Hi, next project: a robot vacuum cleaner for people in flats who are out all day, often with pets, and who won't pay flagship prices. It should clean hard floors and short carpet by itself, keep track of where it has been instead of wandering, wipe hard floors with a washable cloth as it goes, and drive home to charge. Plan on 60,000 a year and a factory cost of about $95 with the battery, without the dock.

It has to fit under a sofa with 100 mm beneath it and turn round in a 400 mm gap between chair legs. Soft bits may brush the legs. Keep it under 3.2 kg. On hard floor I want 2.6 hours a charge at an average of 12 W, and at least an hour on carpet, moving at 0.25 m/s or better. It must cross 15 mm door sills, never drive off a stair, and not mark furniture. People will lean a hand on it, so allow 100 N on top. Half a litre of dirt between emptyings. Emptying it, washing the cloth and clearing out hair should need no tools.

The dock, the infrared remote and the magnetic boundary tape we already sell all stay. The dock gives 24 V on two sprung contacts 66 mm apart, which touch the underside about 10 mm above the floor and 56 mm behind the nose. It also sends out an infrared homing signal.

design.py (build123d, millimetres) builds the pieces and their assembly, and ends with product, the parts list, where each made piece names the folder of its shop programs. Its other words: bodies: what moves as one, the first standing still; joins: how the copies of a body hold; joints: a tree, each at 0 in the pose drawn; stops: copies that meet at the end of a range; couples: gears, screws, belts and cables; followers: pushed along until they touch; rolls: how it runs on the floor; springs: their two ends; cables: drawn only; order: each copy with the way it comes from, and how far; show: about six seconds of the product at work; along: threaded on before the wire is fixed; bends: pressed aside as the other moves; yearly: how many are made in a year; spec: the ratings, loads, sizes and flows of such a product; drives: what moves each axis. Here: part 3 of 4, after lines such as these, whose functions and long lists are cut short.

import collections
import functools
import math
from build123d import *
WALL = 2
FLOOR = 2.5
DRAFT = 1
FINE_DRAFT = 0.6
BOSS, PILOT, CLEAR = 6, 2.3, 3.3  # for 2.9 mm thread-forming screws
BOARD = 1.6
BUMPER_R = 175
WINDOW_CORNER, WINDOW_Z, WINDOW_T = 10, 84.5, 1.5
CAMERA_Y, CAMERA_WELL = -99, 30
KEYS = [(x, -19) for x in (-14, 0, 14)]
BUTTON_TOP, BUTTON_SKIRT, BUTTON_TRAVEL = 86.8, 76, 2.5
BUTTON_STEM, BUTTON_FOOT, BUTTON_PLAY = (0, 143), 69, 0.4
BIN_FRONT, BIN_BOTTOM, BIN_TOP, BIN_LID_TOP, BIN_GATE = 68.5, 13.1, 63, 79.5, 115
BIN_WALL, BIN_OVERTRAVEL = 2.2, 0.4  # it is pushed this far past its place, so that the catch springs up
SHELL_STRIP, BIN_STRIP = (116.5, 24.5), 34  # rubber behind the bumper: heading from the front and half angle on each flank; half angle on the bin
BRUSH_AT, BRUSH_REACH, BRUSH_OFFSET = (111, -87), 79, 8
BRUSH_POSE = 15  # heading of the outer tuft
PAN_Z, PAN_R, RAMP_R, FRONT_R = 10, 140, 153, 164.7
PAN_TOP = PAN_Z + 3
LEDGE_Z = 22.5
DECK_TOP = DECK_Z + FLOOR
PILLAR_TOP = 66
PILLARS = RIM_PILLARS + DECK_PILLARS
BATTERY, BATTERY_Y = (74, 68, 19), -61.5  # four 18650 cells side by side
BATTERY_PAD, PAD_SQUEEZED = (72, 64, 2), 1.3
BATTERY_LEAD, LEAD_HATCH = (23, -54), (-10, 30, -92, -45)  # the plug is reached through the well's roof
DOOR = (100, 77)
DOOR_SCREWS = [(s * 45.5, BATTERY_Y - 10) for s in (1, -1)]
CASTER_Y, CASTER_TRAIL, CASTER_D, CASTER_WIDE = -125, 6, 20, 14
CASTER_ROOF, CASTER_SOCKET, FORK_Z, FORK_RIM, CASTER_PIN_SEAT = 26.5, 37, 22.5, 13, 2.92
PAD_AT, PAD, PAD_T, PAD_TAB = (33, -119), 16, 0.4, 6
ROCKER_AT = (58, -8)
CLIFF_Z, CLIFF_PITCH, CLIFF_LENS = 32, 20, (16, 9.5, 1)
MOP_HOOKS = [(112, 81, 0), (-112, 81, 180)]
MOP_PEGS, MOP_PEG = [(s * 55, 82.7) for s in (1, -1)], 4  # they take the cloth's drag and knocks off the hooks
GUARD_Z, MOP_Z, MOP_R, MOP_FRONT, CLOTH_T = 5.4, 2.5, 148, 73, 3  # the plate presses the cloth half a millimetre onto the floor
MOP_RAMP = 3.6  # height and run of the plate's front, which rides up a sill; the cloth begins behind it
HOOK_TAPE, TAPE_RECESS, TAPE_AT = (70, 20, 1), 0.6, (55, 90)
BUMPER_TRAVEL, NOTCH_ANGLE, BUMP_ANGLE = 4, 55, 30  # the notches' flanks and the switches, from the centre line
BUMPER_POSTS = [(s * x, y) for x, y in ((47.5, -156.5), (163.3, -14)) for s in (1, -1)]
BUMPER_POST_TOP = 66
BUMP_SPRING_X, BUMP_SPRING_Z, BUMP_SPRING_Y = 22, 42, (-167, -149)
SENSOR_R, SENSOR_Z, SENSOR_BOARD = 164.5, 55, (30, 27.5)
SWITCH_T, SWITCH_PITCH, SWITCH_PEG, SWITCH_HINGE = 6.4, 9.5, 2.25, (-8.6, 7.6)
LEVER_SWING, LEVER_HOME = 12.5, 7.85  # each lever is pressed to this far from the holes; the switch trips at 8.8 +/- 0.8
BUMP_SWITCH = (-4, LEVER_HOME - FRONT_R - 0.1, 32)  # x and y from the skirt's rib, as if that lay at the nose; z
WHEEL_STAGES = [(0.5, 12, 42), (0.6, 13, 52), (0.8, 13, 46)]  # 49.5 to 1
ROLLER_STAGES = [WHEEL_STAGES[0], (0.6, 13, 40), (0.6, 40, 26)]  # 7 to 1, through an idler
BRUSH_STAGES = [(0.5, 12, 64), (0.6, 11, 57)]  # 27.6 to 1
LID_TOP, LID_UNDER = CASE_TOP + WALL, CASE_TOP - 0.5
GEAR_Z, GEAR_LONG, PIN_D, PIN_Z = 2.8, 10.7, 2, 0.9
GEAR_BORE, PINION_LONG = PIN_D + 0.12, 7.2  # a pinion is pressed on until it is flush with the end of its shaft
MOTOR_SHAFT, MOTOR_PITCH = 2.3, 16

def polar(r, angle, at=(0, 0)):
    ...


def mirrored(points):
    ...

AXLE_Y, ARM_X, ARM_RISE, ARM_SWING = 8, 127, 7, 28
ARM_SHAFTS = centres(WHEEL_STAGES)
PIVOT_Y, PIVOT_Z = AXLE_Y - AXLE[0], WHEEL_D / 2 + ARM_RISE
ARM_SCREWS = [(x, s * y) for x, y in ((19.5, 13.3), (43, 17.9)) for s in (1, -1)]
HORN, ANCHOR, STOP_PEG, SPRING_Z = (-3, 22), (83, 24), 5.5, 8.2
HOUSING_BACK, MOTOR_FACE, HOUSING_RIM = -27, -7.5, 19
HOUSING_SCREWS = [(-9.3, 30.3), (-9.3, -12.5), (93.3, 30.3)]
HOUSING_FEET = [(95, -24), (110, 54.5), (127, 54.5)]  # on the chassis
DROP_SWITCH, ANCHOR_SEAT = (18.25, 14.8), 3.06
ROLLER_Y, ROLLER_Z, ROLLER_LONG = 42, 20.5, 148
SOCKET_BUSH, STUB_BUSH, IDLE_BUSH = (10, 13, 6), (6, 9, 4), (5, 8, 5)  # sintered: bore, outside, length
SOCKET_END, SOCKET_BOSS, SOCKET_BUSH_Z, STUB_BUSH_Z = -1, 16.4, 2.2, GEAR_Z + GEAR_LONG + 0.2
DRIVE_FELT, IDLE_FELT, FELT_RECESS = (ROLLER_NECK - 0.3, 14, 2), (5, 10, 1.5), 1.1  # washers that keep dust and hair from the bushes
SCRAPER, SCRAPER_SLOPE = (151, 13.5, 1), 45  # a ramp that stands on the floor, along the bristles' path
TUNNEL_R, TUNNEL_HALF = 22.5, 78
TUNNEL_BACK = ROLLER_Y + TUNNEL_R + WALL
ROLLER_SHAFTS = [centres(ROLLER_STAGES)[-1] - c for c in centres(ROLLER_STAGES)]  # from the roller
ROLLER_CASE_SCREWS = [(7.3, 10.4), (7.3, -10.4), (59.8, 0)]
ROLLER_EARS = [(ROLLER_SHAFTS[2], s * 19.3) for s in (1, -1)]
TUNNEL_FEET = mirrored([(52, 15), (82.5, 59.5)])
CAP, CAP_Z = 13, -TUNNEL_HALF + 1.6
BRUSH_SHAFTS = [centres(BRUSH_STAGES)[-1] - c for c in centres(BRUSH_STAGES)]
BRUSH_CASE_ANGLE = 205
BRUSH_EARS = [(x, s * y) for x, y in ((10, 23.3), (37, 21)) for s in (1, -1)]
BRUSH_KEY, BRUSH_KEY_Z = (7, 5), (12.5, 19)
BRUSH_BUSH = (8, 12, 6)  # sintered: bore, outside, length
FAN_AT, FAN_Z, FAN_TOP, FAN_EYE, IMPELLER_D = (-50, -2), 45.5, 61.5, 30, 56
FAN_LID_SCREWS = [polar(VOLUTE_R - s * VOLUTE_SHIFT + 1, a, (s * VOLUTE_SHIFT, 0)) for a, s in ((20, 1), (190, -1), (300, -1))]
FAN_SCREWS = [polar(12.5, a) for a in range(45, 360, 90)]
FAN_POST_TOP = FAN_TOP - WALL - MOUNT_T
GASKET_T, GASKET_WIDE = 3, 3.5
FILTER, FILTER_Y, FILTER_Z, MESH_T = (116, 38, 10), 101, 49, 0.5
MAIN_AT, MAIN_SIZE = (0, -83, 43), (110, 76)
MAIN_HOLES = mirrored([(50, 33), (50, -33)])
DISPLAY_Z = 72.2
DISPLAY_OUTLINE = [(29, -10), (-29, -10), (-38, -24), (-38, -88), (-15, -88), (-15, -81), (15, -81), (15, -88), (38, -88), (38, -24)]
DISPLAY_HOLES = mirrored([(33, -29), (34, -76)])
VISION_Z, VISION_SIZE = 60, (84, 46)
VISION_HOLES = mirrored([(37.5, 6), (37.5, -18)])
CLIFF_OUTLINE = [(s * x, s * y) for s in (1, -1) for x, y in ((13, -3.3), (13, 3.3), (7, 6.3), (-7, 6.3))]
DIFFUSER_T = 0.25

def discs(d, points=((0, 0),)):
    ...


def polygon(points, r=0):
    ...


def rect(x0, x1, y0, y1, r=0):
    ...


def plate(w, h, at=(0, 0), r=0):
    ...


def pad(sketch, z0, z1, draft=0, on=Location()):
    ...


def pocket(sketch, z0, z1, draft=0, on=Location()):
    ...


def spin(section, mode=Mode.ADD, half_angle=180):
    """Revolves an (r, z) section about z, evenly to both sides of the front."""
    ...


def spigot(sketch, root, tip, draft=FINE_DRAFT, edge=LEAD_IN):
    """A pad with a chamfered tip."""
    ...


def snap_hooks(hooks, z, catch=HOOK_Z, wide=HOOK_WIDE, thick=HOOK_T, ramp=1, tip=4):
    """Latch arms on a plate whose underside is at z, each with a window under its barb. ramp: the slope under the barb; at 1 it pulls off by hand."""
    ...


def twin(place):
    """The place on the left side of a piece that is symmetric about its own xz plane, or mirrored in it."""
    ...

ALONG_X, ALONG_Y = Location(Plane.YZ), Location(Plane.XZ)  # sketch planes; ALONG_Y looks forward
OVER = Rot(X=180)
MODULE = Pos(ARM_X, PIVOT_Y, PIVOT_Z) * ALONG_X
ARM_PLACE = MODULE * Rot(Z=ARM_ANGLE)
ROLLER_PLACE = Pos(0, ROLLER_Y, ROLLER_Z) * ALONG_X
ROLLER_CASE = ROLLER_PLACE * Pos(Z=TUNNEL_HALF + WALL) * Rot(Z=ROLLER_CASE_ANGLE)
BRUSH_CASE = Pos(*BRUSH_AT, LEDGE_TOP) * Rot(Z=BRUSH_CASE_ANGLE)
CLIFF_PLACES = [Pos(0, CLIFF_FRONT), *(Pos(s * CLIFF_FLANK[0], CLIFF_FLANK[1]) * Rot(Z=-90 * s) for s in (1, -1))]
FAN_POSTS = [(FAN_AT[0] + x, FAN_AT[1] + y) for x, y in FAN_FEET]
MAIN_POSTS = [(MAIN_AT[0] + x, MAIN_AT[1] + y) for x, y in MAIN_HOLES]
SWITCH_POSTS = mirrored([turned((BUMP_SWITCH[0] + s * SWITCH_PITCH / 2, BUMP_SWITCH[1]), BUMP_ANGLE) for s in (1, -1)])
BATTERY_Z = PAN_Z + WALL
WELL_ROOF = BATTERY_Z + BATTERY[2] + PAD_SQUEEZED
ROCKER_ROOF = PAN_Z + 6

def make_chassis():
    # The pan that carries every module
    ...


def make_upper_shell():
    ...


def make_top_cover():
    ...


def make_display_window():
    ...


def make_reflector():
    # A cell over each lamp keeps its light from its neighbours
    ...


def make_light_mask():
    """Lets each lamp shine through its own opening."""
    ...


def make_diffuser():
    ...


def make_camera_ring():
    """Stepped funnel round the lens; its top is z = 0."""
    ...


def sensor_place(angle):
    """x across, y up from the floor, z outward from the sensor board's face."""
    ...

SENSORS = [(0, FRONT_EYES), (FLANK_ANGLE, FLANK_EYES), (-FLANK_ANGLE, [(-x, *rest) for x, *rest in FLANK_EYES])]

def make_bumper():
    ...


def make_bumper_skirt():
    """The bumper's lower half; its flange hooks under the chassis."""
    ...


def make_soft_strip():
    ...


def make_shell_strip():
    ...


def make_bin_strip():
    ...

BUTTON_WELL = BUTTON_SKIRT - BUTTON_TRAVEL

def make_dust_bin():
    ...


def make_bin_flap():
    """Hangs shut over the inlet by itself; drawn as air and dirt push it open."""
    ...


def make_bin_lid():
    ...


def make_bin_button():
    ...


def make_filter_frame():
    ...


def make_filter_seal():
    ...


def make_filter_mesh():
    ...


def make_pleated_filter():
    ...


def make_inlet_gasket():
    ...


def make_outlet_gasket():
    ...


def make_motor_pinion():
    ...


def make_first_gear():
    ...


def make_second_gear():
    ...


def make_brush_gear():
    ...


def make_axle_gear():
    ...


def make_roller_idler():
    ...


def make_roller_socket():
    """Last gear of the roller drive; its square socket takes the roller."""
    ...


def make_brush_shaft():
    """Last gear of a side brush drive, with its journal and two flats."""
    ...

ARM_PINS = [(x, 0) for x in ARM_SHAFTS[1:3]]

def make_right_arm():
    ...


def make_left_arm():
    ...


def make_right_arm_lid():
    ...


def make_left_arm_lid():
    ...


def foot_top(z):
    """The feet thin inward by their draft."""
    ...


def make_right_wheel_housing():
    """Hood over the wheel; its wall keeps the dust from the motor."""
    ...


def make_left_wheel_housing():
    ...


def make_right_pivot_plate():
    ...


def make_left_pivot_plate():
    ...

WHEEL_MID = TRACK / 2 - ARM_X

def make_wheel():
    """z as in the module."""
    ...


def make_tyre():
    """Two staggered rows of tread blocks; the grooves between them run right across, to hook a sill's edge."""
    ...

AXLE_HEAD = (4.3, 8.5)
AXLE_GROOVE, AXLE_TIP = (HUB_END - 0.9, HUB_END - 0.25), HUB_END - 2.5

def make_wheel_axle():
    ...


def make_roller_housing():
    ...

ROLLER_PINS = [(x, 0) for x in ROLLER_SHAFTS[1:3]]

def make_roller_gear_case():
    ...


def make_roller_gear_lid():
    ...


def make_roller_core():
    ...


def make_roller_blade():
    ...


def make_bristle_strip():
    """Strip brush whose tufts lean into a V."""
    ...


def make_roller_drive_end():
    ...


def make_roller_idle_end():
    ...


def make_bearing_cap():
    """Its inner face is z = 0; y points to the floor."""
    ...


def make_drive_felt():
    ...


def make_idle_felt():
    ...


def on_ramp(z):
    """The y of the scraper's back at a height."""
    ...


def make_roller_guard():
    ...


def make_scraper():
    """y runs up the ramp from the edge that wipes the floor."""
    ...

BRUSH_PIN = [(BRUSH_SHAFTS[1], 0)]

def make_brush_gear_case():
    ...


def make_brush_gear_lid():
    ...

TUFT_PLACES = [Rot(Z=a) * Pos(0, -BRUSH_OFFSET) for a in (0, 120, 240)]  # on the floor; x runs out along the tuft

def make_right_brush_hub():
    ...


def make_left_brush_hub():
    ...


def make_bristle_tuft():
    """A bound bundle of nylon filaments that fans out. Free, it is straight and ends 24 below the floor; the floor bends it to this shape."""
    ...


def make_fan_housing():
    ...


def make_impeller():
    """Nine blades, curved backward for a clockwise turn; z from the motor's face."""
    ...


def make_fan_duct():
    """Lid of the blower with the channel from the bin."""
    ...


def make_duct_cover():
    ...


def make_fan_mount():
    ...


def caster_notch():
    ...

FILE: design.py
def make_caster_fork():
    cheek, top = CASTER_WIDE / 2 + 0.4, CASTER_ROOF - 0.7
    with BuildPart() as skids:  # they lift the front over a threshold
        pad([Rot(Z=a) * rect(-1, 1, -16.4, -start) for a, start in ((0, 5.2), (50, 9.6), (-50, 9.6))], FORK_Z + 0.5, 3, FINE_DRAFT)
        spin([(6, 3), (18, 3), (18, FORK_RIM), (16.2, FORK_RIM)], Mode.SUBTRACT)
    with BuildPart() as fork:
        pad(discs(35), FORK_RIM, top, 2)
        fillet(fork.edges().group_by(Axis.Z)[-1], 3)
        pocket(discs(31.4), FORK_RIM, FORK_Z, 2)
        add(skids.part)
        pad([rect(s * cheek, s * 15.4, CASTER_TRAIL - 2.6, CASTER_TRAIL + 2.6) & discs(32.4) for s in (1, -1)], FORK_Z + 0.5, 7, FINE_DRAFT)
        add(caster_notch(), mode=Mode.SUBTRACT)
        pad(discs(8), top, CASTER_ROOF)
        pocket(discs(3.95), FORK_Z, CASTER_ROOF)
        pocket(discs(CASTER_PIN_SEAT, [(CASTER_TRAIL, CASTER_D / 2)]), -20, 20, on=ALONG_X)
    return fork.part


def make_caster_wheel():
    r, half = CASTER_D / 2, CASTER_WIDE / 2
    with BuildSketch() as barrel:
        with BuildLine():
            ThreePointArc((r - 1.6, -half), (r, 0), (r - 1.6, half))
            Polyline((r - 1.6, half), (1.6, half), (1.6, -half), (r - 1.6, -half))
        make_face()
    with BuildPart() as wheel:
        spin(barrel.sketch)
        for s in (1, -1):
            pocket(discs(13.2) - discs(7), s * half, s, DRAFT)
    return wheel.part


STEM_GROOVE = (CASTER_SOCKET + 0.3 - FORK_Z, CASTER_SOCKET + 0.95 - FORK_Z)
STEM_LONG, STEM_HEAD = STEM_GROOVE[1] + 1.6, (7, 1.4)

def make_caster_stem():
    with BuildPart() as stem:
        spin([(0, -STEM_HEAD[1]), (STEM_HEAD[0] / 2, -STEM_HEAD[1]), (STEM_HEAD[0] / 2, 0), (2, 0), (2, STEM_GROOVE[0]), (1.6, STEM_GROOVE[0]), (1.6, STEM_GROOVE[1]), (2, STEM_GROOVE[1]),
              (2, STEM_LONG - 0.3), (1.7, STEM_LONG), (0, STEM_LONG)])  # groove for a DIN 6799 3.2 clip
    return stem.part


def make_battery_door():
    with BuildPart() as door:
        pad(plate(*DOOR, (0, BATTERY_Y), 3.7), 0, WALL)
        pad([plate(1.3, BATTERY[1] - 8, (s * (BATTERY[0] / 2 - 0.2), BATTERY_Y)) for s in (1, -1)], WALL, WALL + 1.5)
        pocket(discs(CLEAR, DOOR_SCREWS), 0, WALL)
    return door.part


def make_battery_pad():
    """Lies under the well's roof, round the hatch."""
    with BuildPart() as foam:
        pad(plate(*BATTERY_PAD[:2], (0, BATTERY_Y), 3) - rect(LEAD_HATCH[0], 50, -110, LEAD_HATCH[3], 3), 0, BATTERY_PAD[2])
    return foam.part


PAD_HIGH, PAD_FOLD = 7, PAN_TOP - PAN_Z + 2 * PAD_T  # a tab's height before and after it is bent over


def charge_pad(high, opening):
    """z = 0 is its contact face."""
    half = PAD / 2
    section = rect(-half, half, 0, high, 2 * PAD_T) - rect(PAD_T - half, half - PAD_T, PAD_T, high - PAD_T, PAD_T) - opening
    with BuildPart() as contact:
        pad(section, -PAD_TAB / 2, PAD_TAB / 2, on=ALONG_Y)
        pad(plate(PAD - 3, PAD, r=1.5), 0, PAD_T)
    return contact.part


def charge_pad_blank():
    return charge_pad(2 * PAD_HIGH, rect(-PAD, PAD, PAD_HIGH, 3 * PAD_HIGH))


def make_charge_pad():
    """Its two tabs pass through slots of the chassis and are bent over."""
    tip = PAD / 2 - 2 * PAD_T - (PAD_HIGH - PAD_FOLD + 2 * PAD_T - math.pi / 2 * 1.5 * PAD_T)
    return charge_pad(PAD_FOLD, rect(-tip, tip, PAD_FOLD / 2, PAD_HIGH))


def mop_outline(grow=0, front=MOP_FRONT):
    with BuildSketch() as outline:
        add(discs(2 * (MOP_R + grow)) & rect(-160, 160, front - grow, 160))
        fillet(outline.vertices(), 4)
    return outline.sketch


def make_mop_plate():
    with BuildPart() as mop:
        foot, top = MOP_FRONT + MOP_RAMP, MOP_Z + WALL
        above = [(foot, top), (160, top), (160, top + 10), (foot - 10, top + 10)]
        below = [(foot + 1, MOP_Z - 1), (foot - 9, MOP_Z + 9), (foot - 9, MOP_Z - 1)]
        pad(mop_outline(), MOP_Z, MOP_Z + MOP_RAMP + 1)
        pocket([polygon(above), polygon(below)], -160, 160, on=ALONG_X)  # leaves the plate and its ramp
        pad([rect(-100, 100, 82, 83.4), rect(-60, 60, 119, 120.4), *(rect(x - 0.7, x + 0.7, 83, 119.5) for x in (-55, 0, 55))], MOP_Z + WALL, PAN_Z, DRAFT)
        spigot(discs(MOP_PEG, MOP_PEGS), MOP_Z + WALL, PAN_TOP - 0.4)
        pocket([plate(HOOK_TAPE[0] + 1, HOOK_TAPE[1] + 1, p, 1) for p in mirrored([TAPE_AT])], MOP_Z, MOP_Z + TAPE_RECESS)
        snap_hooks(MOP_HOOKS, MOP_Z)
    return mop.part


def make_hook_tape():
    with BuildPart() as tape:
        pad(plate(*HOOK_TAPE[:2], r=0.5), 0, HOOK_TAPE[2])
    return tape.part


def make_mop_cloth():
    with BuildPart() as cloth:
        pad(mop_outline(0.5, MOP_FRONT + MOP_RAMP + 0.5), 0, CLOTH_T)
    return cloth.part


def make_cliff_lens():
    with BuildPart() as lens:
        pad(plate(*CLIFF_LENS[:2], r=2.5), 0, CLIFF_LENS[2])
    return lens.part


# ---------------------------------------------------------------- springs: wire, outside diameter, active coils, free length, fitted length
HORN_TO_ANCHOR = math.dist(HORN, ANCHOR)
# The wheel spring gives grip to back off a sill, and slackens as the wheel drops, so that the rated pull doesn't jack the body up.
WHEEL_SPRING = (1.1, 7.5, 50, 67, round(HORN_TO_ANCHOR - 2.5, 1))
BUMPER_SPRING = (0.4, 6, 10, 26, BUMP_SPRING_Y[1] - BUMP_SPRING_Y[0])
BUTTON_SPRING = (0.7, 11, 3, 15, BUTTON_TOP - WALL - BUTTON_WELL)
KEY_SPRING = (0.4, 7, 4, 11, DECK_TOP - DIFFUSER_T - DISPLAY_Z - BOARD)


def coil(wire, outer, coils, free, fitted):
    with BuildPart() as spring:
        pad(discs(outer) - discs(outer - 2 * wire), 0, fitted)
    return spring.part


def make_wheel_spring():
    return coil(*WHEEL_SPRING)


def make_bumper_spring():
    return coil(*BUMPER_SPRING)


def make_button_spring():
    return coil(*BUTTON_SPRING)


def make_key_spring():
    return coil(*KEY_SPRING)


# ---------------------------------------------------------------- bare boards
def bare_board(outline, holes=(), d=0):
    with BuildPart() as board:
        pad(outline, 0, BOARD)
        if holes:
            pocket(discs(d, holes), 0, BOARD)
    return board.part


CLIFF_HOLES = mirrored([(CLIFF_PITCH / 2, 0)])


def make_main_board():
    return bare_board(plate(*MAIN_SIZE), MAIN_HOLES, 3.2)


def make_display_board():
    return bare_board(polygon(DISPLAY_OUTLINE), DISPLAY_HOLES, 2.7)


def make_vision_board():
    return bare_board(plate(*VISION_SIZE), VISION_HOLES, 3.2)


def make_cliff_board():
    return bare_board(polygon(CLIFF_OUTLINE), CLIFF_HOLES, 2.7)


def make_sensor_board():
    return bare_board(plate(*SENSOR_BOARD))


# ---------------------------------------------------------------- bought parts
def can_motor(d, long, boss, shaft, screws, thread):
    """The front face is z = 0, the shaft points to +z."""
    with BuildPart() as motor:
        pad(discs(d), 0, 3 - long)
        fillet(motor.edges().group_by(Axis.Z)[-1], 0.9)
        pad(discs(d - 1), 3 - long, -long)
        pad(discs(boss), 0, 2)
        pad([plate(0.4, 2.8, (s * d / 3, 0)) for s in (1, -1)], -long, -long - 3)  # terminals
        pocket(discs(shaft + 0.04), 2, -long)
        pocket(discs(thread, screws), 0, -5)
    return motor.part


MOTOR_SCREWS = [(0, s * MOTOR_PITCH / 2) for s in (1, -1)]
CAN_385, CAN_500, CAN_FAN = (27.7, 37.8, 10), (32, 19.5, 6.4), (36, 20, 12)  # diameter, length, boss
ENCODER_SOCKET = 10.2


def make_roller_motor():
    return can_motor(*CAN_385, MOTOR_SHAFT, MOTOR_SCREWS, 2.5)


def make_wheel_motor():
    back = -CAN_385[1] - 2
    with BuildPart() as motor:
        add(make_roller_motor())
        pad(discs(26) - discs(4), back, back - 1.2)  # encoder board
        pad([plate(3, 4, polar(9.8, a)) for a in (40, -40)], back - 1.2, back - 4.2)  # Hall sensors
        pad(plate(4.5, 13.9, (-ENCODER_SOCKET, 0)), back - 1.2, back - 6)  # six-way socket
    return motor.part


def make_brush_motor():
    return can_motor(*CAN_500, MOTOR_SHAFT, MOTOR_SCREWS, 2.5)


def make_fan_motor():
    return can_motor(*CAN_FAN, 3, FAN_SCREWS, 3)


def motor_shaft(d, back, out):
    with BuildPart() as shaft:
        pad(discs(d), -back, out)
        chamfer(shaft.edges().group_by(Axis.Z)[-1], 0.3)
    return shaft.part


def make_wheel_rotor():
    back = CAN_385[1] + 6.5
    with BuildPart() as rotor:
        add(motor_shaft(MOTOR_SHAFT, back, PINION_LONG - MOTOR_FACE))
        pad(discs(14), -back, 2.5 - back)  # magnet disc, 26 poles
    return rotor.part


def make_fan_rotor():
    with BuildPart() as rotor:
        add(motor_shaft(3, 19, 13))
        pocket(rect(1.2, 2, -2, 2), 5, 13)
    return rotor.part


def make_switch_case():
    """20 x 10 microswitch: x along it, z toward its lever, the origin between its holes."""
    half = SWITCH_T / 2
    with BuildPart() as case:
        pad(rect(-9.9, 9.9, -2.9, 7.3, 0.4) - discs(2.35, mirrored([(SWITCH_PITCH / 2, 0)])), -half, half, on=ALONG_Y)
        pocket([discs(1.3, [SWITCH_HINGE])], -1.9, 1.9, on=ALONG_Y)
        pocket(rect(-4, -1, 4.5, 7.3), -1.1, 1.1, on=ALONG_Y)
        pad([plate(0.5, 3.2, (x, 0)) for x in (-8, 0.8, 8)], -2.9, -9.3)
    return case.part


def make_switch_lever():
    with BuildPart() as lever:
        pad(Pos(SWITCH_HINGE) * Rot(Z=LEVER_SWING) * (discs(1.2) + rect(0, 16, -0.15, 0.15)), -1.8, 1.8, on=ALONG_Y)
        pad(discs(2, [(-2.5, 0)]), 6.3, 8.8)  # plunger
    return lever.part


def make_rocker_housing():
    with BuildPart() as housing:
        pad(plate(21, 15, r=1), 0, 2)
        pad(plate(18.9, 12.7), 0, -12.5)
        pad([polygon([(s * 9.4, -FLOOR), (s * 10.15, -FLOOR), (s * 9.4, -8)]) for s in (1, -1)], -2.9, 2.9, on=ALONG_Y)  # snap wedges
        pocket(plate(16.9, 11.3), -4.6, 2)
        pocket(discs(1.3, [(0, 1)]), -6.1, 6.1, on=ALONG_Y)
        pad([plate(0.8, 4.8, (x, 0)) for x in (0, 7)], -12.5, -20)
    return housing.part


def make_rocker():
    with BuildPart() as rocker:
        side = discs(16.6) & polygon([(0, 1.3), (8.3, 2.8), (8.3, -2), (-8.3, -2), (-8.3, 2.8)])
        pad(Pos(0, 1) * Rot(Z=10) * side, -5.5, 5.5, on=ALONG_Y)
        pad(discs(1.2, [(0, 1)]), -6.05, 6.05, on=ALONG_Y)
    return rocker.part


def make_battery_pack():
    w, d, h = BATTERY
    with BuildPart() as pack:
        pad(discs(h, [((k - 1.5) * (w - h) / 3, h / 2) for k in range(4)]) + plate(w - h, h - 3, (0, h / 2)), -d / 2, d / 2, on=ALONG_Y)
    return pack.part


def make_camera():
    with BuildPart() as camera:
        pad(plate(16, 16, r=1), 0, 4)
        pad(discs(14), 4, 12)  # M12 lens holder
        pad(discs(12.6), 12, 17.4)
        pocket(discs(9), 17.4, 16.4, 45)
        pocket([Rot(Z=a) * rect(5.3, 7, -1, 1) for a in range(0, 360, 60)], 17.4, 16.2)  # notches for the focusing key
        with Locations((0, 0, 14.6)):
            Sphere(2.8)
    return camera.part


def pan_screw(d, long, head, high, point):
    with BuildPart() as screw:
        spin([(0, -long), (0.1 * d if point else 0.38 * d, -long), (d / 2, (0.8 * d if point else 0.3) - long), (d / 2, 0), (head / 2, 0), (head / 2, 0.5 * high), (0.32 * head, high), (0, high)])
        pocket(plate(0.5 * head, 0.12 * head) + plate(0.12 * head, 0.5 * head), high, 0.35 * high)
    return screw.part


def dowel(d, long):
    with BuildPart() as pin:
        pad(discs(d), 0, long)
        chamfer(pin.edges().filter_by(GeomType.CIRCLE), 0.3)
    return pin.part


def sleeve(bore, outer, long, edge=0):
    with BuildPart() as bush:
        pad(discs(outer) - discs(bore), 0, long)
        if edge:
            chamfer(bush.edges().filter_by(GeomType.CIRCLE), edge)
    return bush.part


def make_e_clip():
    with BuildPart() as clip:
        pad(discs(7) - discs(3.2) - polygon([(0, 1.35), (1, 1.35), (4, 2.2), (4, -2.2), (1, -1.35), (0, -1.35)]), 0, 0.6)
    return clip.part


# ---------------------------------------------------------------- places
def phases(pairs, start=0):
    """Angles at which the gears of a train along +x mesh; pairs: the teeth of each mesh."""
    angles = [start]
    for a, b in pairs:
        angles.append(180 - 180 / b - angles[-1] * a / b)
    return angles


def shafts(frame, distances, angles):
    return [frame * Pos(x, 0) * Rot(Z=a) for x, a in zip(distances, angles)]


def both(*places):
    """Right, then left."""
    return [*places, *map(twin, places)]


def spots(points, z, frame=Location()):
    return [frame * Pos(x, y, z) for x, y in points]


def from_below(points, z, frame=Location()):
    return [p * OVER for p in spots(points, z, frame)]


def backward(stages):
    return [(b, a) for _, a, b in stages[::-1]]


WHEEL_TRAIN = shafts(ARM_PLACE, ARM_SHAFTS, phases([s[1:] for s in WHEEL_STAGES]))  # each train: from the motor to the output
ROLLER_TRAIN = shafts(ROLLER_CASE, ROLLER_SHAFTS[::-1], phases(backward(ROLLER_STAGES)))[::-1]
BRUSH_TRAIN = shafts(BRUSH_CASE, BRUSH_SHAFTS[::-1], phases(backward(BRUSH_STAGES), BRUSH_POSE - BRUSH_CASE_ANGLE))[::-1]
GEAR_TOP = Pos(Z=GEAR_Z + GEAR_LONG) * OVER
ROLLER_PINION_Z, BRUSH_PINION_Z = 2.4, 13.8
ROLLER = ROLLER_TRAIN[-1] * Pos(Z=-TUNNEL_HALF - WALL)
BEARING_CAP = twin(ROLLER_PLACE * Pos(Z=-CAP_Z))
HUB = Pos(*BRUSH_AT) * Rot(Z=BRUSH_POSE)
ROLLER_MOTOR = ROLLER_CASE * Pos(ROLLER_SHAFTS[0], 0)
BRUSH_MOTOR = BRUSH_CASE * Pos(BRUSH_SHAFTS[0], 0, LID_TOP) * OVER
FAN = Pos(*FAN_AT)
CASTER = Pos(0, CASTER_Y)
CASTER_AXLE = CASTER * Pos(0, CASTER_TRAIL, CASTER_D / 2) * ALONG_X
SWITCHES = both(Rot(Z=BUMP_ANGLE) * Pos(*BUMP_SWITCH[:2], BUMP_SWITCH[2] + SWITCH_T / 2) * ALONG_Y) + both(MODULE * Location(Plane((*DROP_SWITCH, HOUSING_RIM + WALL + SWITCH_T / 2), (0, 1, 0), (-1, 0, 0))))
ROCKER = Pos(*ROCKER_AT, ROCKER_ROOF) * OVER
SPRING_WAY = Vector(ANCHOR) - Vector(HORN)
WHEEL_SPRINGS = both(MODULE * Location(Plane((*HORN, SPRING_Z), (0, 0, 1), SPRING_WAY)) * Pos(Z=PIN_D / 2))
BUMPER_SPRINGS = both(Pos(BUMP_SPRING_X, BUMP_SPRING_Y[1], BUMP_SPRING_Z) * ALONG_Y)
SENSOR_BOARDS = [sensor_place(a) * Pos(0, SENSOR_Z + SENSOR_BOARD[1] / 2, -BOARD) for a, _ in SENSORS]
CLIFF_BOARDS = [p * Pos(Z=CLIFF_Z + BOARD) * Rot(Y=180) for p in CLIFF_PLACES]
VISION = Pos(0, CAMERA_Y, VISION_Z)
GASKETS = Pos(Y=TUNNEL_BACK + GASKET_T) * ALONG_Y

if __name__ == "__main__":
    screw, long_screw, small_screw = pan_screw(2.9, 9.5, 5.5, 2.4, True), pan_screw(2.9, 13, 5.5, 2.4, True), pan_screw(2.2, 6.5, 4.2, 1.83, True)
    motor_screw, fan_screw = pan_screw(2.5, 5, 5, 2.1, False), pan_screw(3, 6, 5.6, 2.4, False)
    pin, e_clip = dowel(PIN_D, 16), make_e_clip()
    copies = lambda part, places: [place * part for place in places]
    assembly = Compound(children=[
        Location() * make_chassis(),  # Chassis-1
        Location() * make_upper_shell(),  # Upper shell-1
        Location() * make_top_cover(),  # Top cover-1
        Pos(Z=WINDOW_Z) * make_display_window(),  # Display window-1
        Pos(Z=DECK_TOP) * make_light_mask(),  # Light mask-1
        Pos(Z=DECK_TOP - DIFFUSER_T) * make_diffuser(),  # Diffuser-1
        Location() * make_reflector(),  # Reflector-1
        Pos(0, CAMERA_Y, WINDOW_Z) * make_camera_ring(),  # Camera ring-1
        *copies(screw, from_below(PILLARS, PILLAR_TOP - FLOOR)),  # Shell screw
        Location() * make_bumper(),  # Bumper-1
        Location() * make_bumper_skirt(),  # Bumper skirt-1
        Location() * make_soft_strip(),  # Soft strip-1
        *copies(make_shell_strip(), [Rot(Z=s * SHELL_STRIP[0]) for s in (1, -1)]),  # Shell strip
        *copies(screw, from_below(BUMPER_POSTS, BUMPER_POST_TOP - WALL)),  # Bumper screw
        *copies(make_bumper_spring(), BUMPER_SPRINGS),  # Bumper spring
        *copies(make_switch_case(), SWITCHES),  # Microswitch
        *copies(make_switch_lever(), SWITCHES),  # Microswitch lever
        *copies(pan_screw(2.2, 13, 4.2, 1.83, True), spots(SWITCH_POSTS, BUMP_SWITCH[2] + SWITCH_T)),  # Switch screw
        Location() * make_dust_bin(),  # Dust bin-1
        Location() * make_bin_flap(),  # Bin flap-1
        Rot(Z=180) * make_bin_strip(),  # Bin strip-1
        Location() * make_bin_lid(),  # Bin lid-1
        Location() * make_bin_button(),  # Bin button-1
        Pos(*BUTTON_STEM, BUTTON_WELL) * make_button_spring(),  # Button spring-1
        Pos(*BUTTON_STEM, BUTTON_FOOT - 0.5) * sleeve(3.2, 7, 0.5),  # Button washer-1
        Pos(*BUTTON_STEM, BUTTON_FOOT - 0.5) * OVER * screw,  # Button screw-1
        Location() * make_filter_frame(),  # Filter frame-1
        Location() * make_filter_seal(),  # Filter seal-1
        Pos(0, FILTER_Y, FILTER_Z + WALL) * make_filter_mesh(),  # Filter mesh-1
        Pos(0, FILTER_Y, FILTER_Z + WALL + MESH_T) * make_pleated_filter(),  # Pleated filter-1
        GASKETS * make_inlet_gasket(),  # Inlet gasket-1
        GASKETS * make_outlet_gasket(),  # Outlet gasket-1
        MODULE * make_right_wheel_housing(),  # Right wheel housing-1
        twin(MODULE) * make_left_wheel_housing(),  # Left wheel housing-1
        MODULE * make_right_pivot_plate(),  # Right pivot plate-1
        twin(MODULE) * make_left_pivot_plate(),  # Left pivot plate-1
        ARM_PLACE * make_right_arm(),  # Right arm-1
        twin(ARM_PLACE) * make_left_arm(),  # Left arm-1
        ARM_PLACE * make_right_arm_lid(),  # Right arm lid-1
        twin(ARM_PLACE) * make_left_arm_lid(),  # Left arm lid-1
        *copies(make_wheel_motor(), both(MODULE * Pos(Z=MOTOR_FACE))),  # Wheel motor
        *copies(make_wheel_rotor(), both(ARM_PLACE * Pos(Z=MOTOR_FACE))),  # Wheel motor rotor
        *copies(make_motor_pinion(), [*both(WHEEL_TRAIN[0] * Pos(Z=PINION_LONG) * OVER), ROLLER_TRAIN[0] * Pos(Z=ROLLER_PINION_Z), *both(BRUSH_TRAIN[0] * Pos(Z=BRUSH_PINION_Z) * OVER)]),  # Motor pinion
        *copies(make_first_gear(), [*both(WHEEL_TRAIN[1] * Pos(Z=GEAR_Z)), ROLLER_TRAIN[1] * Pos(Z=GEAR_Z)]),  # First gear
        *copies(make_second_gear(), both(WHEEL_TRAIN[2] * GEAR_TOP)),  # Second gear
        *copies(make_axle_gear(), both(WHEEL_TRAIN[3] * Pos(Z=AXLE_HEAD[0] - 2))),  # Axle gear
        *copies(make_wheel_axle(), both(WHEEL_TRAIN[3])),  # Wheel axle
        *copies(sleeve(6, 10, 6, 0.3), both(*(WHEEL_TRAIN[3] * Pos(Z=z) for z in (WALL - 6, -14)))),  # Axle bush
        *copies(make_wheel(), both(WHEEL_TRAIN[3])),  # Wheel
        *copies(make_tyre(), [p * Pos(Z=WHEEL_MID) for p in both(WHEEL_TRAIN[3])]),  # Tyre
        *copies(e_clip, [*both(WHEEL_TRAIN[3] * Pos(Z=AXLE_GROOVE[0] + 0.03)), CASTER * Pos(Z=FORK_Z + STEM_GROOVE[0] + 0.03)]),  # Retaining clip
        *copies(pin, [*both(*spots(ARM_PINS, PIN_Z, ARM_PLACE)), *spots(ROLLER_PINS, PIN_Z, ROLLER_CASE), *both(*spots(BRUSH_PIN, PIN_Z, BRUSH_CASE))]),  # Gear pin
        *copies(pin, both(MODULE * Pos(*HORN, PIN_Z))),  # Horn pin
        *copies(dowel(3, 20), both(MODULE * Pos(*ANCHOR, -2))),  # Anchor pin
        *copies(make_wheel_spring(), WHEEL_SPRINGS),  # Wheel spring
        *copies(small_screw, both(*spots(ARM_SCREWS, LID_TOP, ARM_PLACE))),  # Arm screw
        *copies(screw, both(*spots(HOUSING_SCREWS, HOUSING_RIM + WALL, MODULE))),  # Pivot plate screw
        *copies(screw, both(*(Pos(x, y, PIVOT_Z + foot_top(x - ARM_X)) for x, y in HOUSING_FEET))),  # Module screw
        *copies(motor_screw, [*both(*spots(MOTOR_SCREWS, MOTOR_FACE + WALL, MODULE)), *spots(MOTOR_SCREWS, WALL, ROLLER_MOTOR), *both(*spots(MOTOR_SCREWS, LID_TOP - LID_UNDER, BRUSH_MOTOR))]),  # Motor screw
        Location() * make_roller_housing(),  # Roller housing-1
        ROLLER_CASE * make_roller_gear_case(),  # Roller gear case-1
        ROLLER_CASE * make_roller_gear_lid(),  # Roller gear lid-1
        ROLLER_MOTOR * make_roller_motor(),  # Roller motor-1
        ROLLER_MOTOR * motor_shaft(MOTOR_SHAFT, CAN_385[1], ROLLER_PINION_Z + PINION_LONG),  # Roller motor rotor-1
        ROLLER_TRAIN[2] * GEAR_TOP * make_roller_idler(),  # Idler gear-1
        ROLLER_TRAIN[3] * make_roller_socket(),  # Socket gear-1
        ROLLER * make_roller_core(),  # Roller core-1
        *copies(make_roller_blade(), [ROLLER * Rot(Z=a) for a in (90, 270)]),  # Roller blade
        *copies(make_bristle_strip(), [ROLLER * Rot(Z=a) for a in (0, 180)]),  # Bristle strip
        ROLLER * Pos(Z=ROLLER_LONG / 2) * make_roller_drive_end(),  # Roller drive end-1
        ROLLER * OVER * Pos(Z=ROLLER_LONG / 2) * make_roller_idle_end(),  # Roller idle end-1
        BEARING_CAP * make_bearing_cap(),  # Bearing cap-1
        BEARING_CAP * Pos(Z=FELT_RECESS) * sleeve(*IDLE_BUSH, 0.3),  # Idle bush-1
        BEARING_CAP * Pos(Z=FELT_RECESS - IDLE_FELT[2]) * make_idle_felt(),  # Idle felt-1
        ROLLER * Pos(Z=ROLLER_LONG / 2 + WALL) * make_drive_felt(),  # Drive felt-1
        ROLLER_CASE * Pos(Z=SOCKET_BUSH_Z) * sleeve(*SOCKET_BUSH, 0.3),  # Socket bush-1
        ROLLER_CASE * Pos(Z=STUB_BUSH_Z) * sleeve(*STUB_BUSH, 0.3),  # Stub bush-1
        Location() * make_roller_guard(),  # Roller guard-1
        Pos(0, on_ramp(0)) * Rot(X=SCRAPER_SLOPE) * make_scraper(),  # Scraper-1
        *copies(small_screw, spots(ROLLER_CASE_SCREWS, LID_TOP, ROLLER_CASE)),  # Roller lid screw
        *copies(screw, spots(ROLLER_EARS, WALL, ROLLER_CASE)),  # Roller case screw
        *copies(screw, from_below(TUNNEL_FEET, PAN_Z)),  # Roller housing screw
        *copies(make_brush_gear_case(), both(BRUSH_CASE)),  # Brush gear case
        *copies(make_brush_gear_lid(), both(BRUSH_CASE)),  # Brush gear lid
        *copies(make_brush_motor(), both(BRUSH_MOTOR)),  # Brush motor
        *copies(motor_shaft(MOTOR_SHAFT, CAN_500[1], LID_TOP - BRUSH_PINION_Z + PINION_LONG), both(BRUSH_MOTOR)),  # Brush motor rotor
        *copies(make_brush_gear(), both(BRUSH_TRAIN[1] * GEAR_TOP)),  # Brush gear
        *copies(make_brush_shaft(), both(BRUSH_TRAIN[2])),  # Brush output gear
        *copies(sleeve(*BRUSH_BUSH, 0.3), both(BRUSH_CASE * Pos(Z=WALL - 6))),  # Brush bush
        HUB * make_right_brush_hub(),  # Right brush hub-1
        twin(HUB) * make_left_brush_hub(),  # Left brush hub-1
        *copies(make_bristle_tuft(), both(*(HUB * p for p in TUFT_PLACES))),  # Bristle tuft
        *copies(screw, both(HUB * Pos(Z=BRUSH_KEY_Z[0] - WALL) * OVER)),  # Hub screw
        *copies(long_screw, both(*spots(BRUSH_EARS, LID_TOP, BRUSH_CASE))),  # Brush case screw
        FAN * make_fan_housing(),  # Fan housing-1
        FAN * make_fan_duct(),  # Fan duct-1
        FAN * make_duct_cover(),  # Duct cover-1
        FAN * Pos(Z=FAN_Z) * make_fan_motor(),  # Fan motor-1
        FAN * Pos(Z=FAN_Z) * make_fan_rotor(),  # Fan motor rotor-1
        FAN * Pos(Z=FAN_Z) * make_impeller(),  # Impeller-1
        *copies(make_fan_mount(), spots(FAN_POSTS, FAN_POST_TOP)),  # Fan mount
        *copies(fan_screw, spots(FAN_SCREWS, FAN_Z + WALL, FAN)),  # Fan motor screw
        *copies(small_screw, spots(FAN_LID_SCREWS, FAN_TOP + WALL, FAN)),  # Duct screw
        *copies(long_screw, spots(FAN_POSTS, FAN_TOP)),  # Fan screw
        CASTER * make_caster_fork(),  # Caster fork-1
        CASTER * Pos(Z=FORK_Z) * make_caster_stem(),  # Caster stem-1
        CASTER_AXLE * make_caster_wheel(),  # Caster wheel-1
        CASTER_AXLE * Pos(Z=-15) * dowel(3, 30),  # Caster pin-1
        Pos(0, BATTERY_Y, BATTERY_Z) * make_battery_pack(),  # Battery pack-1
        Pos(Z=WELL_ROOF - BATTERY_PAD[2]) * make_battery_pad(),  # Battery pad-1
        Pos(Z=PAN_Z) * make_battery_door(),  # Battery door-1
        *copies(screw, from_below(DOOR_SCREWS, PAN_Z)),  # Door screw
        *copies(make_charge_pad(), both(Pos(*PAD_AT, PAN_Z - PAD_T))),  # Charge pad
        ROCKER * make_rocker_housing(),  # Power switch-1
        ROCKER * make_rocker(),  # Power switch rocker-1
        Location() * make_mop_plate(),  # Mop plate-1
        *copies(make_hook_tape(), spots(mirrored([TAPE_AT]), MOP_Z + TAPE_RECESS - HOOK_TAPE[2])),  # Hook tape
        Location() * make_mop_cloth(),  # Mop cloth-1
        Pos(MAIN_AT) * make_main_board(),  # Main board-1
        Pos(Z=DISPLAY_Z) * make_display_board(),  # Display board-1
        VISION * make_vision_board(),  # Vision board-1
        VISION * Pos(Z=BOARD) * make_camera(),  # Camera-1
        *copies(make_key_spring(), spots(KEYS, DISPLAY_Z + BOARD)),  # Touch key spring
        SENSOR_BOARDS[0] * make_sensor_board(),  # Front sensor board-1
        SENSOR_BOARDS[1] * make_sensor_board(),  # Right sensor board-1
        SENSOR_BOARDS[2] * make_sensor_board(),  # Left sensor board-1
        *copies(make_cliff_board(), CLIFF_BOARDS),  # Cliff board
        *copies(make_cliff_lens(), [p * Pos(Z=LEDGE_Z) for p in CLIFF_PLACES]),  # Cliff window
        *copies(screw, spots(MAIN_POSTS, MAIN_AT[2] + BOARD)),  # Main board screw
        *copies(screw, from_below(VISION_HOLES, 0, VISION)),  # Vision board screw
        *copies(small_screw, from_below(DISPLAY_HOLES, DISPLAY_Z)),  # Display board screw
        *copies(small_screw, [p for board in CLIFF_BOARDS for p in from_below(CLIFF_HOLES, 0, board)]),  # Cliff board screw
    ])


# ---------------------------------------------------------------- product
def named(name, *numbers):
    return [f"{name}-{n}" for n in numbers or (1,)]


def run(name, first, last):
    return named(name, *range(first, last + 1))


def share(name, side, each, before=0):
    """The copies of one side (1 right, 2 left), where each side has so many."""
    return run(name, before + (side - 1) * each + 1, before + side * each)


def at(place, *local):
    return [round(v, 3) for v in (place * Pos(*local or (0, 0, 0))).position]


def way(place, *local):
    return [round(v, 5) for v in (place * Pos(*local or (0, 0, 1))).position - place.position]


def made(material, finish, **more):
    return {"material": material, "finish": finish, **more}


def bought(name, material, finish, grams, **more):
    return {"bought": name, "material": material, "finish": finish, "grams": grams, **more}


def tapped(points, d, pitch, deep):
    return [{"male": False, "d": d, "pitch": pitch, "from": [x, y, 0], "to": [x, y, -deep]} for x, y in points]


def put(items, direction=None, travel=40, **more):
    return {"put": [items] if isinstance(items, str) else items, **({"from": direction, "travel": travel} if direction else {}), **more}


def hinge(name, on, place, axis=None, moves=None, **more):
    return {"name": name, "type": "hinge", "on": on, "moves": moves or name, "at": at(place), "axis": axis or way(place), **more}


def meshes(joints, gears, stages):
    """Couples of a train; joints and gears run from the motor to the output."""
    return [{"follows": joints[k], "drive": joints[k + 1], "ratio": -b / a, "between": gears[k:k + 2]} for k, (_, a, b) in reversed(list(enumerate(stages)))]


UP, DOWN, RIGHT, LEFT, REAR, FRONT = [0, 0, 1], [0, 0, -1], [1, 0, 0], [-1, 0, 0], [0, 1, 0], [0, -1, 0]
BLACK, GREY, POM = "#1d1f1f plastic", "#55585b plastic", "acetal (POM)"

MADE = {
    **dict.fromkeys(["Chassis", "Upper shell", "Bumper", "Bumper skirt", "Bin lid", "Camera ring", "Battery door", "Roller housing", "Right wheel housing", "Left wheel housing",
                     "Right pivot plate", "Left pivot plate", "Fan housing", "Fan duct", "Duct cover", "Roller core"], made("ABS", BLACK)),
    **dict.fromkeys(["Wheel", "Roller guard", "Mop plate"], made("ABS", GREY)),
    **dict.fromkeys(["Right arm", "Left arm", "Right arm lid", "Left arm lid", "Roller gear case", "Roller gear lid", "Brush gear case", "Brush gear lid"], made("PA6-GF30", GREY)),
    **dict.fromkeys(["Motor pinion", "First gear", "Second gear", "Axle gear", "Idler gear", "Socket gear", "Brush gear", "Brush output gear", "Roller drive end", "Roller idle end",
                     "Caster wheel"], made(POM, "white plastic")),
    **dict.fromkeys(["Right brush hub", "Left brush hub", "Bearing cap", "Caster fork"], made("PA6", BLACK)),
    **dict.fromkeys(["Bumper spring", "Button spring", "Touch key spring"], made("spring steel", "nickel")), "Wheel spring": made("stainless steel 304", "stainless steel"),
    **dict.fromkeys(["Wheel axle", "Caster stem"], made("cold-heading steel C10C", "zinc steel")),
    **dict.fromkeys(["Inlet gasket", "Outlet gasket", "Battery pad"], made("foam", "dark grey foam")),
    **dict.fromkeys(["Main board", "Display board", "Vision board", "Front sensor board", "Right sensor board", "Left sensor board", "Cliff board"], made("FR4", "green")),
    "Top cover": made("ABS", "#cdcdd2 paint"), "Bin button": made("ABS", "#dcdcd6 plastic"), "Light mask": made("ABS", "#bcc6d2 plastic"),
    "Display window": made("acrylic", "clear"), "Cliff window": made("PC", "clear"), "Diffuser": made("PET", "white plastic"),
    "Dust bin": made("PC", "#33302e plastic"), "Filter frame": made("ABS", "white plastic"), "Impeller": made("ABS", "white plastic"),
    "Reflector": made("ABS", "white plastic"),
    **dict.fromkeys(["Soft strip", "Shell strip", "Bin strip"], made("rubber EPDM", "#242525 rubber")), "Tyre": made("TPE", "#303030 rubber"), "Roller blade": made("TPE", "#d9701e rubber"),
    **dict.fromkeys(["Drive felt", "Idle felt"], made("felt", "light grey felt")),
    "Scraper": made("rubber EPDM", "black rubber"), "Bin flap": made("rubber EPDM", "black rubber"), "Fan mount": made("rubber EPDM", "black rubber"),
    "Filter mesh": made("fabric", "light grey fabric"), "Mop cloth": made("fabric", "#7d8794 fabric"), "Charge pad": made("brass C260", "nickel", set=True),
}
WHEEL_MOTOR = "brushed DC motor 385, 12 V, 8800 rpm, with knurled shaft, magnetic encoder, 52 counts, and suppression capacitors"
ROLLER_MOTOR_UNIT = "brushed DC motor 385, 12 V, 9500 rpm, with knurled shaft and suppression capacitors"
BRUSH_MOTOR_UNIT = "flat brushed DC motor 500, 12 V, 4500 rpm, with knurled shaft and suppression capacitors"
FAN_MOTOR = "brushless fan motor 14.8 V 6 W with built-in driver, 11000 rpm, 36 x 20, knurled 3 mm shaft with flat"
MICROSWITCH = "lever microswitch 20 x 10 x 6.4, 5 A, 0.5 N"
POWER_SWITCH = "rectangular rocker switch 21 x 15, cut-out 19.2 x 13, 1-pole, 10 A"
MOTOR_THREADS = tapped(MOTOR_SCREWS, 2.5, 0.45, 4)
BOUGHT = {
    **dict.fromkeys(["Shell screw", "Bumper screw", "Button screw", "Pivot plate screw", "Module screw", "Roller case screw", "Roller housing screw", "Hub screw", "Door screw",
                     "Main board screw", "Vision board screw"], {"bought": "TAPPING 2.9x9.5"}),
    **dict.fromkeys(["Brush case screw", "Fan screw"], {"bought": "TAPPING 2.9x13"}),
    **dict.fromkeys(["Arm screw", "Roller lid screw", "Duct screw", "Display board screw", "Cliff board screw"], {"bought": "TAPPING 2.2x6.5"}),
    "Motor screw": {"bought": "ISO7045 M2.5x5"}, "Fan motor screw": {"bought": "ISO7045 M3x6"},  # both are ordered with a thread-locking patch
    "Switch screw": {"bought": "TAPPING 2.2x13"}, "Button washer": {"bought": "ISO7089 M3"}, "Retaining clip": {"bought": "DIN6799 3.2"},
    "Gear pin": {"bought": "ISO2338 2x16"}, "Horn pin": {"bought": "ISO2338 2x16"}, "Anchor pin": {"bought": "ISO2338 3x20"},
    "Caster pin": bought("steel axle pin 3 x 30 with knurled ends", "steel", "zinc steel", 1.7),
    **{name: bought("sintered bronze bush {} x {} x {}".format(*size), "sintered bronze SINT-A50, oil-soaked", "bronze", grams) for name, size, grams in (
        ("Axle bush", (6, 10, 6), 2), ("Brush bush", BRUSH_BUSH, 2.5), ("Socket bush", SOCKET_BUSH, 2.2), ("Stub bush", STUB_BUSH, 0.9), ("Idle bush", IDLE_BUSH, 1))},
    "Wheel motor": bought(WHEEL_MOTOR, "steel", "zinc steel", 79, threads=MOTOR_THREADS), "Wheel motor rotor": bought(WHEEL_MOTOR, "steel", "steel", 3),
    "Roller motor": bought(ROLLER_MOTOR_UNIT, "steel", "zinc steel", 74, threads=MOTOR_THREADS), "Roller motor rotor": bought(ROLLER_MOTOR_UNIT, "steel", "steel", 1.6),
    "Brush motor": bought(BRUSH_MOTOR_UNIT, "steel", "zinc steel", 45, threads=MOTOR_THREADS), "Brush motor rotor": bought(BRUSH_MOTOR_UNIT, "steel", "steel", 1),
    "Fan motor": bought(FAN_MOTOR, "aluminium and copper", "aluminium", 60, threads=tapped(FAN_SCREWS, 3, 0.5, 5)), "Fan motor rotor": bought(FAN_MOTOR, "steel", "steel", 1.7),
    "Microswitch": bought(MICROSWITCH, "pbt", "black plastic", 1.6), "Microswitch lever": bought(MICROSWITCH, "stainless steel 301", "stainless steel", 0.15),
    "Power switch": bought(POWER_SWITCH, "pa66", "black plastic", 2.8), "Power switch rocker": bought(POWER_SWITCH, "pa66", "black plastic", 0.9),
    "Battery pack": bought("lithium-ion battery pack 14.8 V 3.0 Ah, four 18650 cells, with protection board and thermistor", "cells in shrink sleeve", "#2a62b8 plastic", 207),
    "Camera": bought("CMOS camera module, VGA, 3.3 V, with M12 wide-angle lens", "plastic and glass", "#3a3d42 plastic", 6),
    "Pleated filter": bought("pleated HEPA filter element 116 x 38 x 10 with felt edge", "filter paper and felt", "white", 7),
    "Filter seal": bought("self-adhesive foam tape 5 x 2, 560 long", "foam", "dark grey foam", 0.6),
    "Hook tape": bought("self-adhesive hook tape 20 wide, 70 long", "nylon", "black plastic", 0.6),
    "Bristle strip": bought("nylon strip brush, 148 long, 15 high", "nylon", "black plastic", 4),
    "Bristle tuft": bought("bound tuft of nylon filaments, 3 x 78", "nylon", "#101010 plastic", 0.5),
}
SIDES = [(1, "Right", lambda place: place, RIGHT, LEFT), (2, "Left", twin, LEFT, RIGHT)]  # number, name, placing, outward, inward

bodies = {
    "frame": ["Chassis-1"],
    "bumper": ["Bumper-1", "Bumper skirt-1", "Soft strip-1", *run("Bumper screw", 1, 4), "Front sensor board-1", "Right sensor board-1", "Left sensor board-1"],
    "bin": ["Dust bin-1", "Bin flap-1", "Bin strip-1", "Bin lid-1", "Filter frame-1", "Filter seal-1", "Filter mesh-1", "Pleated filter-1"],
    "bin button": ["Bin button-1", "Button washer-1", "Button screw-1"],
    "roller": ["Socket gear-1", "Roller core-1", "Roller drive end-1", "Drive felt-1", "Roller idle end-1", *run("Roller blade", 1, 2), *run("Bristle strip", 1, 2)],
    "roller idler": ["Idler gear-1"], "roller first gear": ["First gear-3"], "roller rotor": ["Roller motor rotor-1", "Motor pinion-3"],
    "fan": ["Impeller-1", "Fan motor rotor-1"],
    "caster swivel": ["Caster fork-1", "Caster stem-1", "Caster pin-1", "Retaining clip-3"], "caster wheel": ["Caster wheel-1"],
    "power switch": ["Power switch rocker-1"],
}
ROLLER_JOINTS = ["roller rotor", "roller first gear", "roller idler", "roller"]
joints = [
    {"name": "bumper", "type": "slide", "on": "frame", "moves": "bumper", "at": [0, -BUMPER_R, BUMP_SPRING_Z], "axis": REAR, "range": [0, BUMPER_TRAVEL]},  # it also floats 3 mm to either side and turns in its windows
    {"name": "bin", "type": "slide", "on": "frame", "moves": "bin", "at": [0, 120, BIN_BOTTOM], "axis": REAR, "range": [-BIN_OVERTRAVEL, 110], "comes_out": True,
     "after": {"bin button": BUTTON_TRAVEL}, "holds_by": ["Bin button-1", "Upper shell-1"]},
    {"name": "bin button", "type": "slide", "on": "bin", "moves": "bin button", "at": [*BUTTON_STEM, BUTTON_WELL], "axis": DOWN, "range": [0, BUTTON_TRAVEL]},
    *(hinge(name, "frame", place) for name, place in zip(ROLLER_JOINTS, ROLLER_TRAIN)),
    hinge("fan", "frame", FAN * Pos(Z=FAN_Z), DOWN),
    hinge("caster swivel", "frame", CASTER * Pos(Z=CASTER_ROOF)),  # the stem and the fork's thrust land get silicone grease before they go in
    hinge("caster wheel", "caster swivel", CASTER_AXLE),
    hinge("power switch", "frame", ROCKER * Pos(Z=1), way(ROCKER, 0, 1, 0), range=[0, 20], holds_by=["Power switch rocker-1", "Power switch-1"]),
]
couples = meshes(ROLLER_JOINTS, ["Motor pinion-3", "First gear-3", "Idler gear-1", "Socket gear-1"], ROLLER_STAGES)
stops = [
    {"joint": "bumper", "at": 0, "between": ["Bumper-1", "Upper shell-1"]},
    {"joint": "bumper", "at": BUMPER_TRAVEL, "between": ["Bumper skirt-1", "Chassis-1"]},
    {"joint": "bin", "at": -BIN_OVERTRAVEL, "between": ["Dust bin-1", "Chassis-1"]},
    {"joint": "bin button", "at": 0, "between": ["Button washer-1", "Bin lid-1"]},
    {"joint": "bin button", "at": BUTTON_TRAVEL, "between": ["Bin button-1", "Bin lid-1"]},
]
springs = [{"copy": "Button spring-1", "from": ["bin", [*BUTTON_STEM, BUTTON_WELL]], "to": ["bin button", [*BUTTON_STEM, BUTTON_TOP - WALL]]}]
drives = [
    {"joint": "roller", "by": ["Roller motor-1", "Roller motor rotor-1"], "rated": 0.04, "peak": 0.21, "speed": 7200},
    {"joint": "fan", "by": ["Fan motor-1", "Fan motor rotor-1"], "rated": 0.0035, "peak": 0.01, "speed": 66000},
]
followers = []
joins = [
    ["Top cover-1", "Upper shell-1", "glue"], ["Light mask-1", "Upper shell-1", "glue"], ["Display window-1", "Light mask-1", "glue"], ["Diffuser-1", "Light mask-1", "glue"],
    ["Reflector-1", "Diffuser-1", "glue"], ["Camera ring-1", "Light mask-1", "glue"], ["Camera-1", "Vision board-1", "solder"], *([s, "Display board-1", "solder"] for s in run("Touch key spring", 1, 3)),
    ["Soft strip-1", "Bumper skirt-1", "glue"], *([s, "Upper shell-1", "glue"] for s in run("Shell strip", 1, 2)), ["Bin strip-1", "Dust bin-1", "glue"], ["Bin flap-1", "Dust bin-1", "glue"], ["Scraper-1", "Roller guard-1", "glue"], ["Battery pad-1", "Chassis-1", "glue"],
    *([f"{s} sensor board-1", "Bumper-1", "glue"] for s in ("Front", "Right", "Left")),  # they stand in rails; a dab of hot melt keeps them there and peels off for a repair
    ["Bin lid-1", "Dust bin-1", "snap"], ["Pleated filter-1", "Filter frame-1", "press"], ["Roller guard-1", "Chassis-1", "snap"], ["Mop plate-1", "Chassis-1", "snap"],  # the user parts these four by hand
    *([t, "Mop plate-1", "glue"] for t in run("Hook tape", 1, 2)), *(["Mop cloth-1", t, "snap"] for t in run("Hook tape", 1, 2)),  # the hooks catch in the cloth's loops; it peels off for washing
    ["Filter seal-1", "Filter frame-1", "glue"], ["Inlet gasket-1", "Roller housing-1", "glue"], ["Outlet gasket-1", "Fan duct-1", "glue"],
    ["Duct cover-1", "Fan duct-1", "weld"],
    ["Impeller-1", "Fan motor rotor-1", "press"], ["Motor pinion-3", "Roller motor rotor-1", "press"],
    ["Roller drive end-1", "Roller core-1", "press"], ["Roller idle end-1", "Roller core-1", "press"],  # square plugs, kept in by the socket gear and the bearing cap
    ["Socket bush-1", "Roller gear case-1", "press"], ["Stub bush-1", "Roller gear lid-1", "press"], ["Idle bush-1", "Bearing cap-1", "press"],
    ["Drive felt-1", "Roller drive end-1", "press"], ["Idle felt-1", "Bearing cap-1", "press"],
    ["Caster stem-1", "Caster fork-1", "press"], ["Caster pin-1", "Caster fork-1", "press"], ["Retaining clip-3", "Caster stem-1", "snap"],
    ["Power switch-1", "Chassis-1", "snap"], *([p, "Chassis-1", "stake"] for p in run("Charge pad", 1, 2)), *([w, "Chassis-1", "glue"] for w in run("Cliff window", 1, 3)),
]
order = [
    put("Chassis-1"), put(run("Charge pad", 1, 2), DOWN, 15), put(run("Cliff window", 1, 3), DOWN, 20), put(["Power switch-1", "Power switch rocker-1"], DOWN),
    put(run("Cliff board", 1, 3), UP), put(run("Cliff board screw", 1, 6), UP, 15),
    {"group": "caster", "steps": [put("Caster fork-1"), put("Caster stem-1", DOWN), put("Caster wheel-1", DOWN), put("Caster pin-1", RIGHT)]},
    put("@caster", DOWN, 45), put("Retaining clip-3", LEFT, 8),
    {"group": "bearing cap", "steps": [put("Bearing cap-1"), put("Idle bush-1", RIGHT, 15), put("Idle felt-1", RIGHT, 10)]},
    {"group": "roller", "steps": [put("Roller core-1"), put("Roller idle end-1", LEFT, 15), put([*run("Roller blade", 1, 2), *run("Bristle strip", 1, 2)], RIGHT, 155),
                                  put("Roller drive end-1", RIGHT, 15), put("Drive felt-1", RIGHT, 15), put("@bearing cap", LEFT, 15)]},
    {"group": "roller gear lid", "steps": [put("Roller gear lid-1"), put("Stub bush-1", LEFT, 10)]},
    {"group": "roller drive", "steps": [
        put("Roller gear case-1"), put("Socket bush-1", RIGHT, 20), put(["Roller motor-1", "Roller motor rotor-1"], LEFT, 20), put(named("Motor screw", 5, 6), RIGHT, 25), put("Motor pinion-3", RIGHT, 20),
        put(named("Gear pin", 5, 6), RIGHT, 20), put("First gear-3", RIGHT, 20), put("Idler gear-1", RIGHT, 20), put("Socket gear-1", RIGHT, 20), put("@roller gear lid", RIGHT, 15),
        put(run("Roller lid screw", 1, 3), RIGHT, 15)]},
    {"group": "roller unit", "steps": [put("Roller housing-1"), put("Inlet gasket-1", REAR, 10), put("@roller drive", RIGHT, 60), put(run("Roller case screw", 1, 2), RIGHT, 30)]},
    put("@roller unit", UP, 70), put(run("Roller housing screw", 1, 4), DOWN, 15),
    {"group": "duct", "steps": [put("Fan duct-1"), put("Duct cover-1", UP, 10), put("Outlet gasket-1", REAR, 10)]},
    {"group": "blower", "steps": [put("Fan housing-1"), put(["Fan motor-1", "Fan motor rotor-1"], DOWN, 20), put(run("Fan motor screw", 1, 4), UP, 25), put("Impeller-1", UP, 20),
                                  put("@duct", UP, 15), put(run("Duct screw", 1, 3), UP, 25)]},
    put(run("Fan mount", 1, 3), UP), put("@blower", UP, 60), put(run("Fan screw", 1, 3), UP),
]
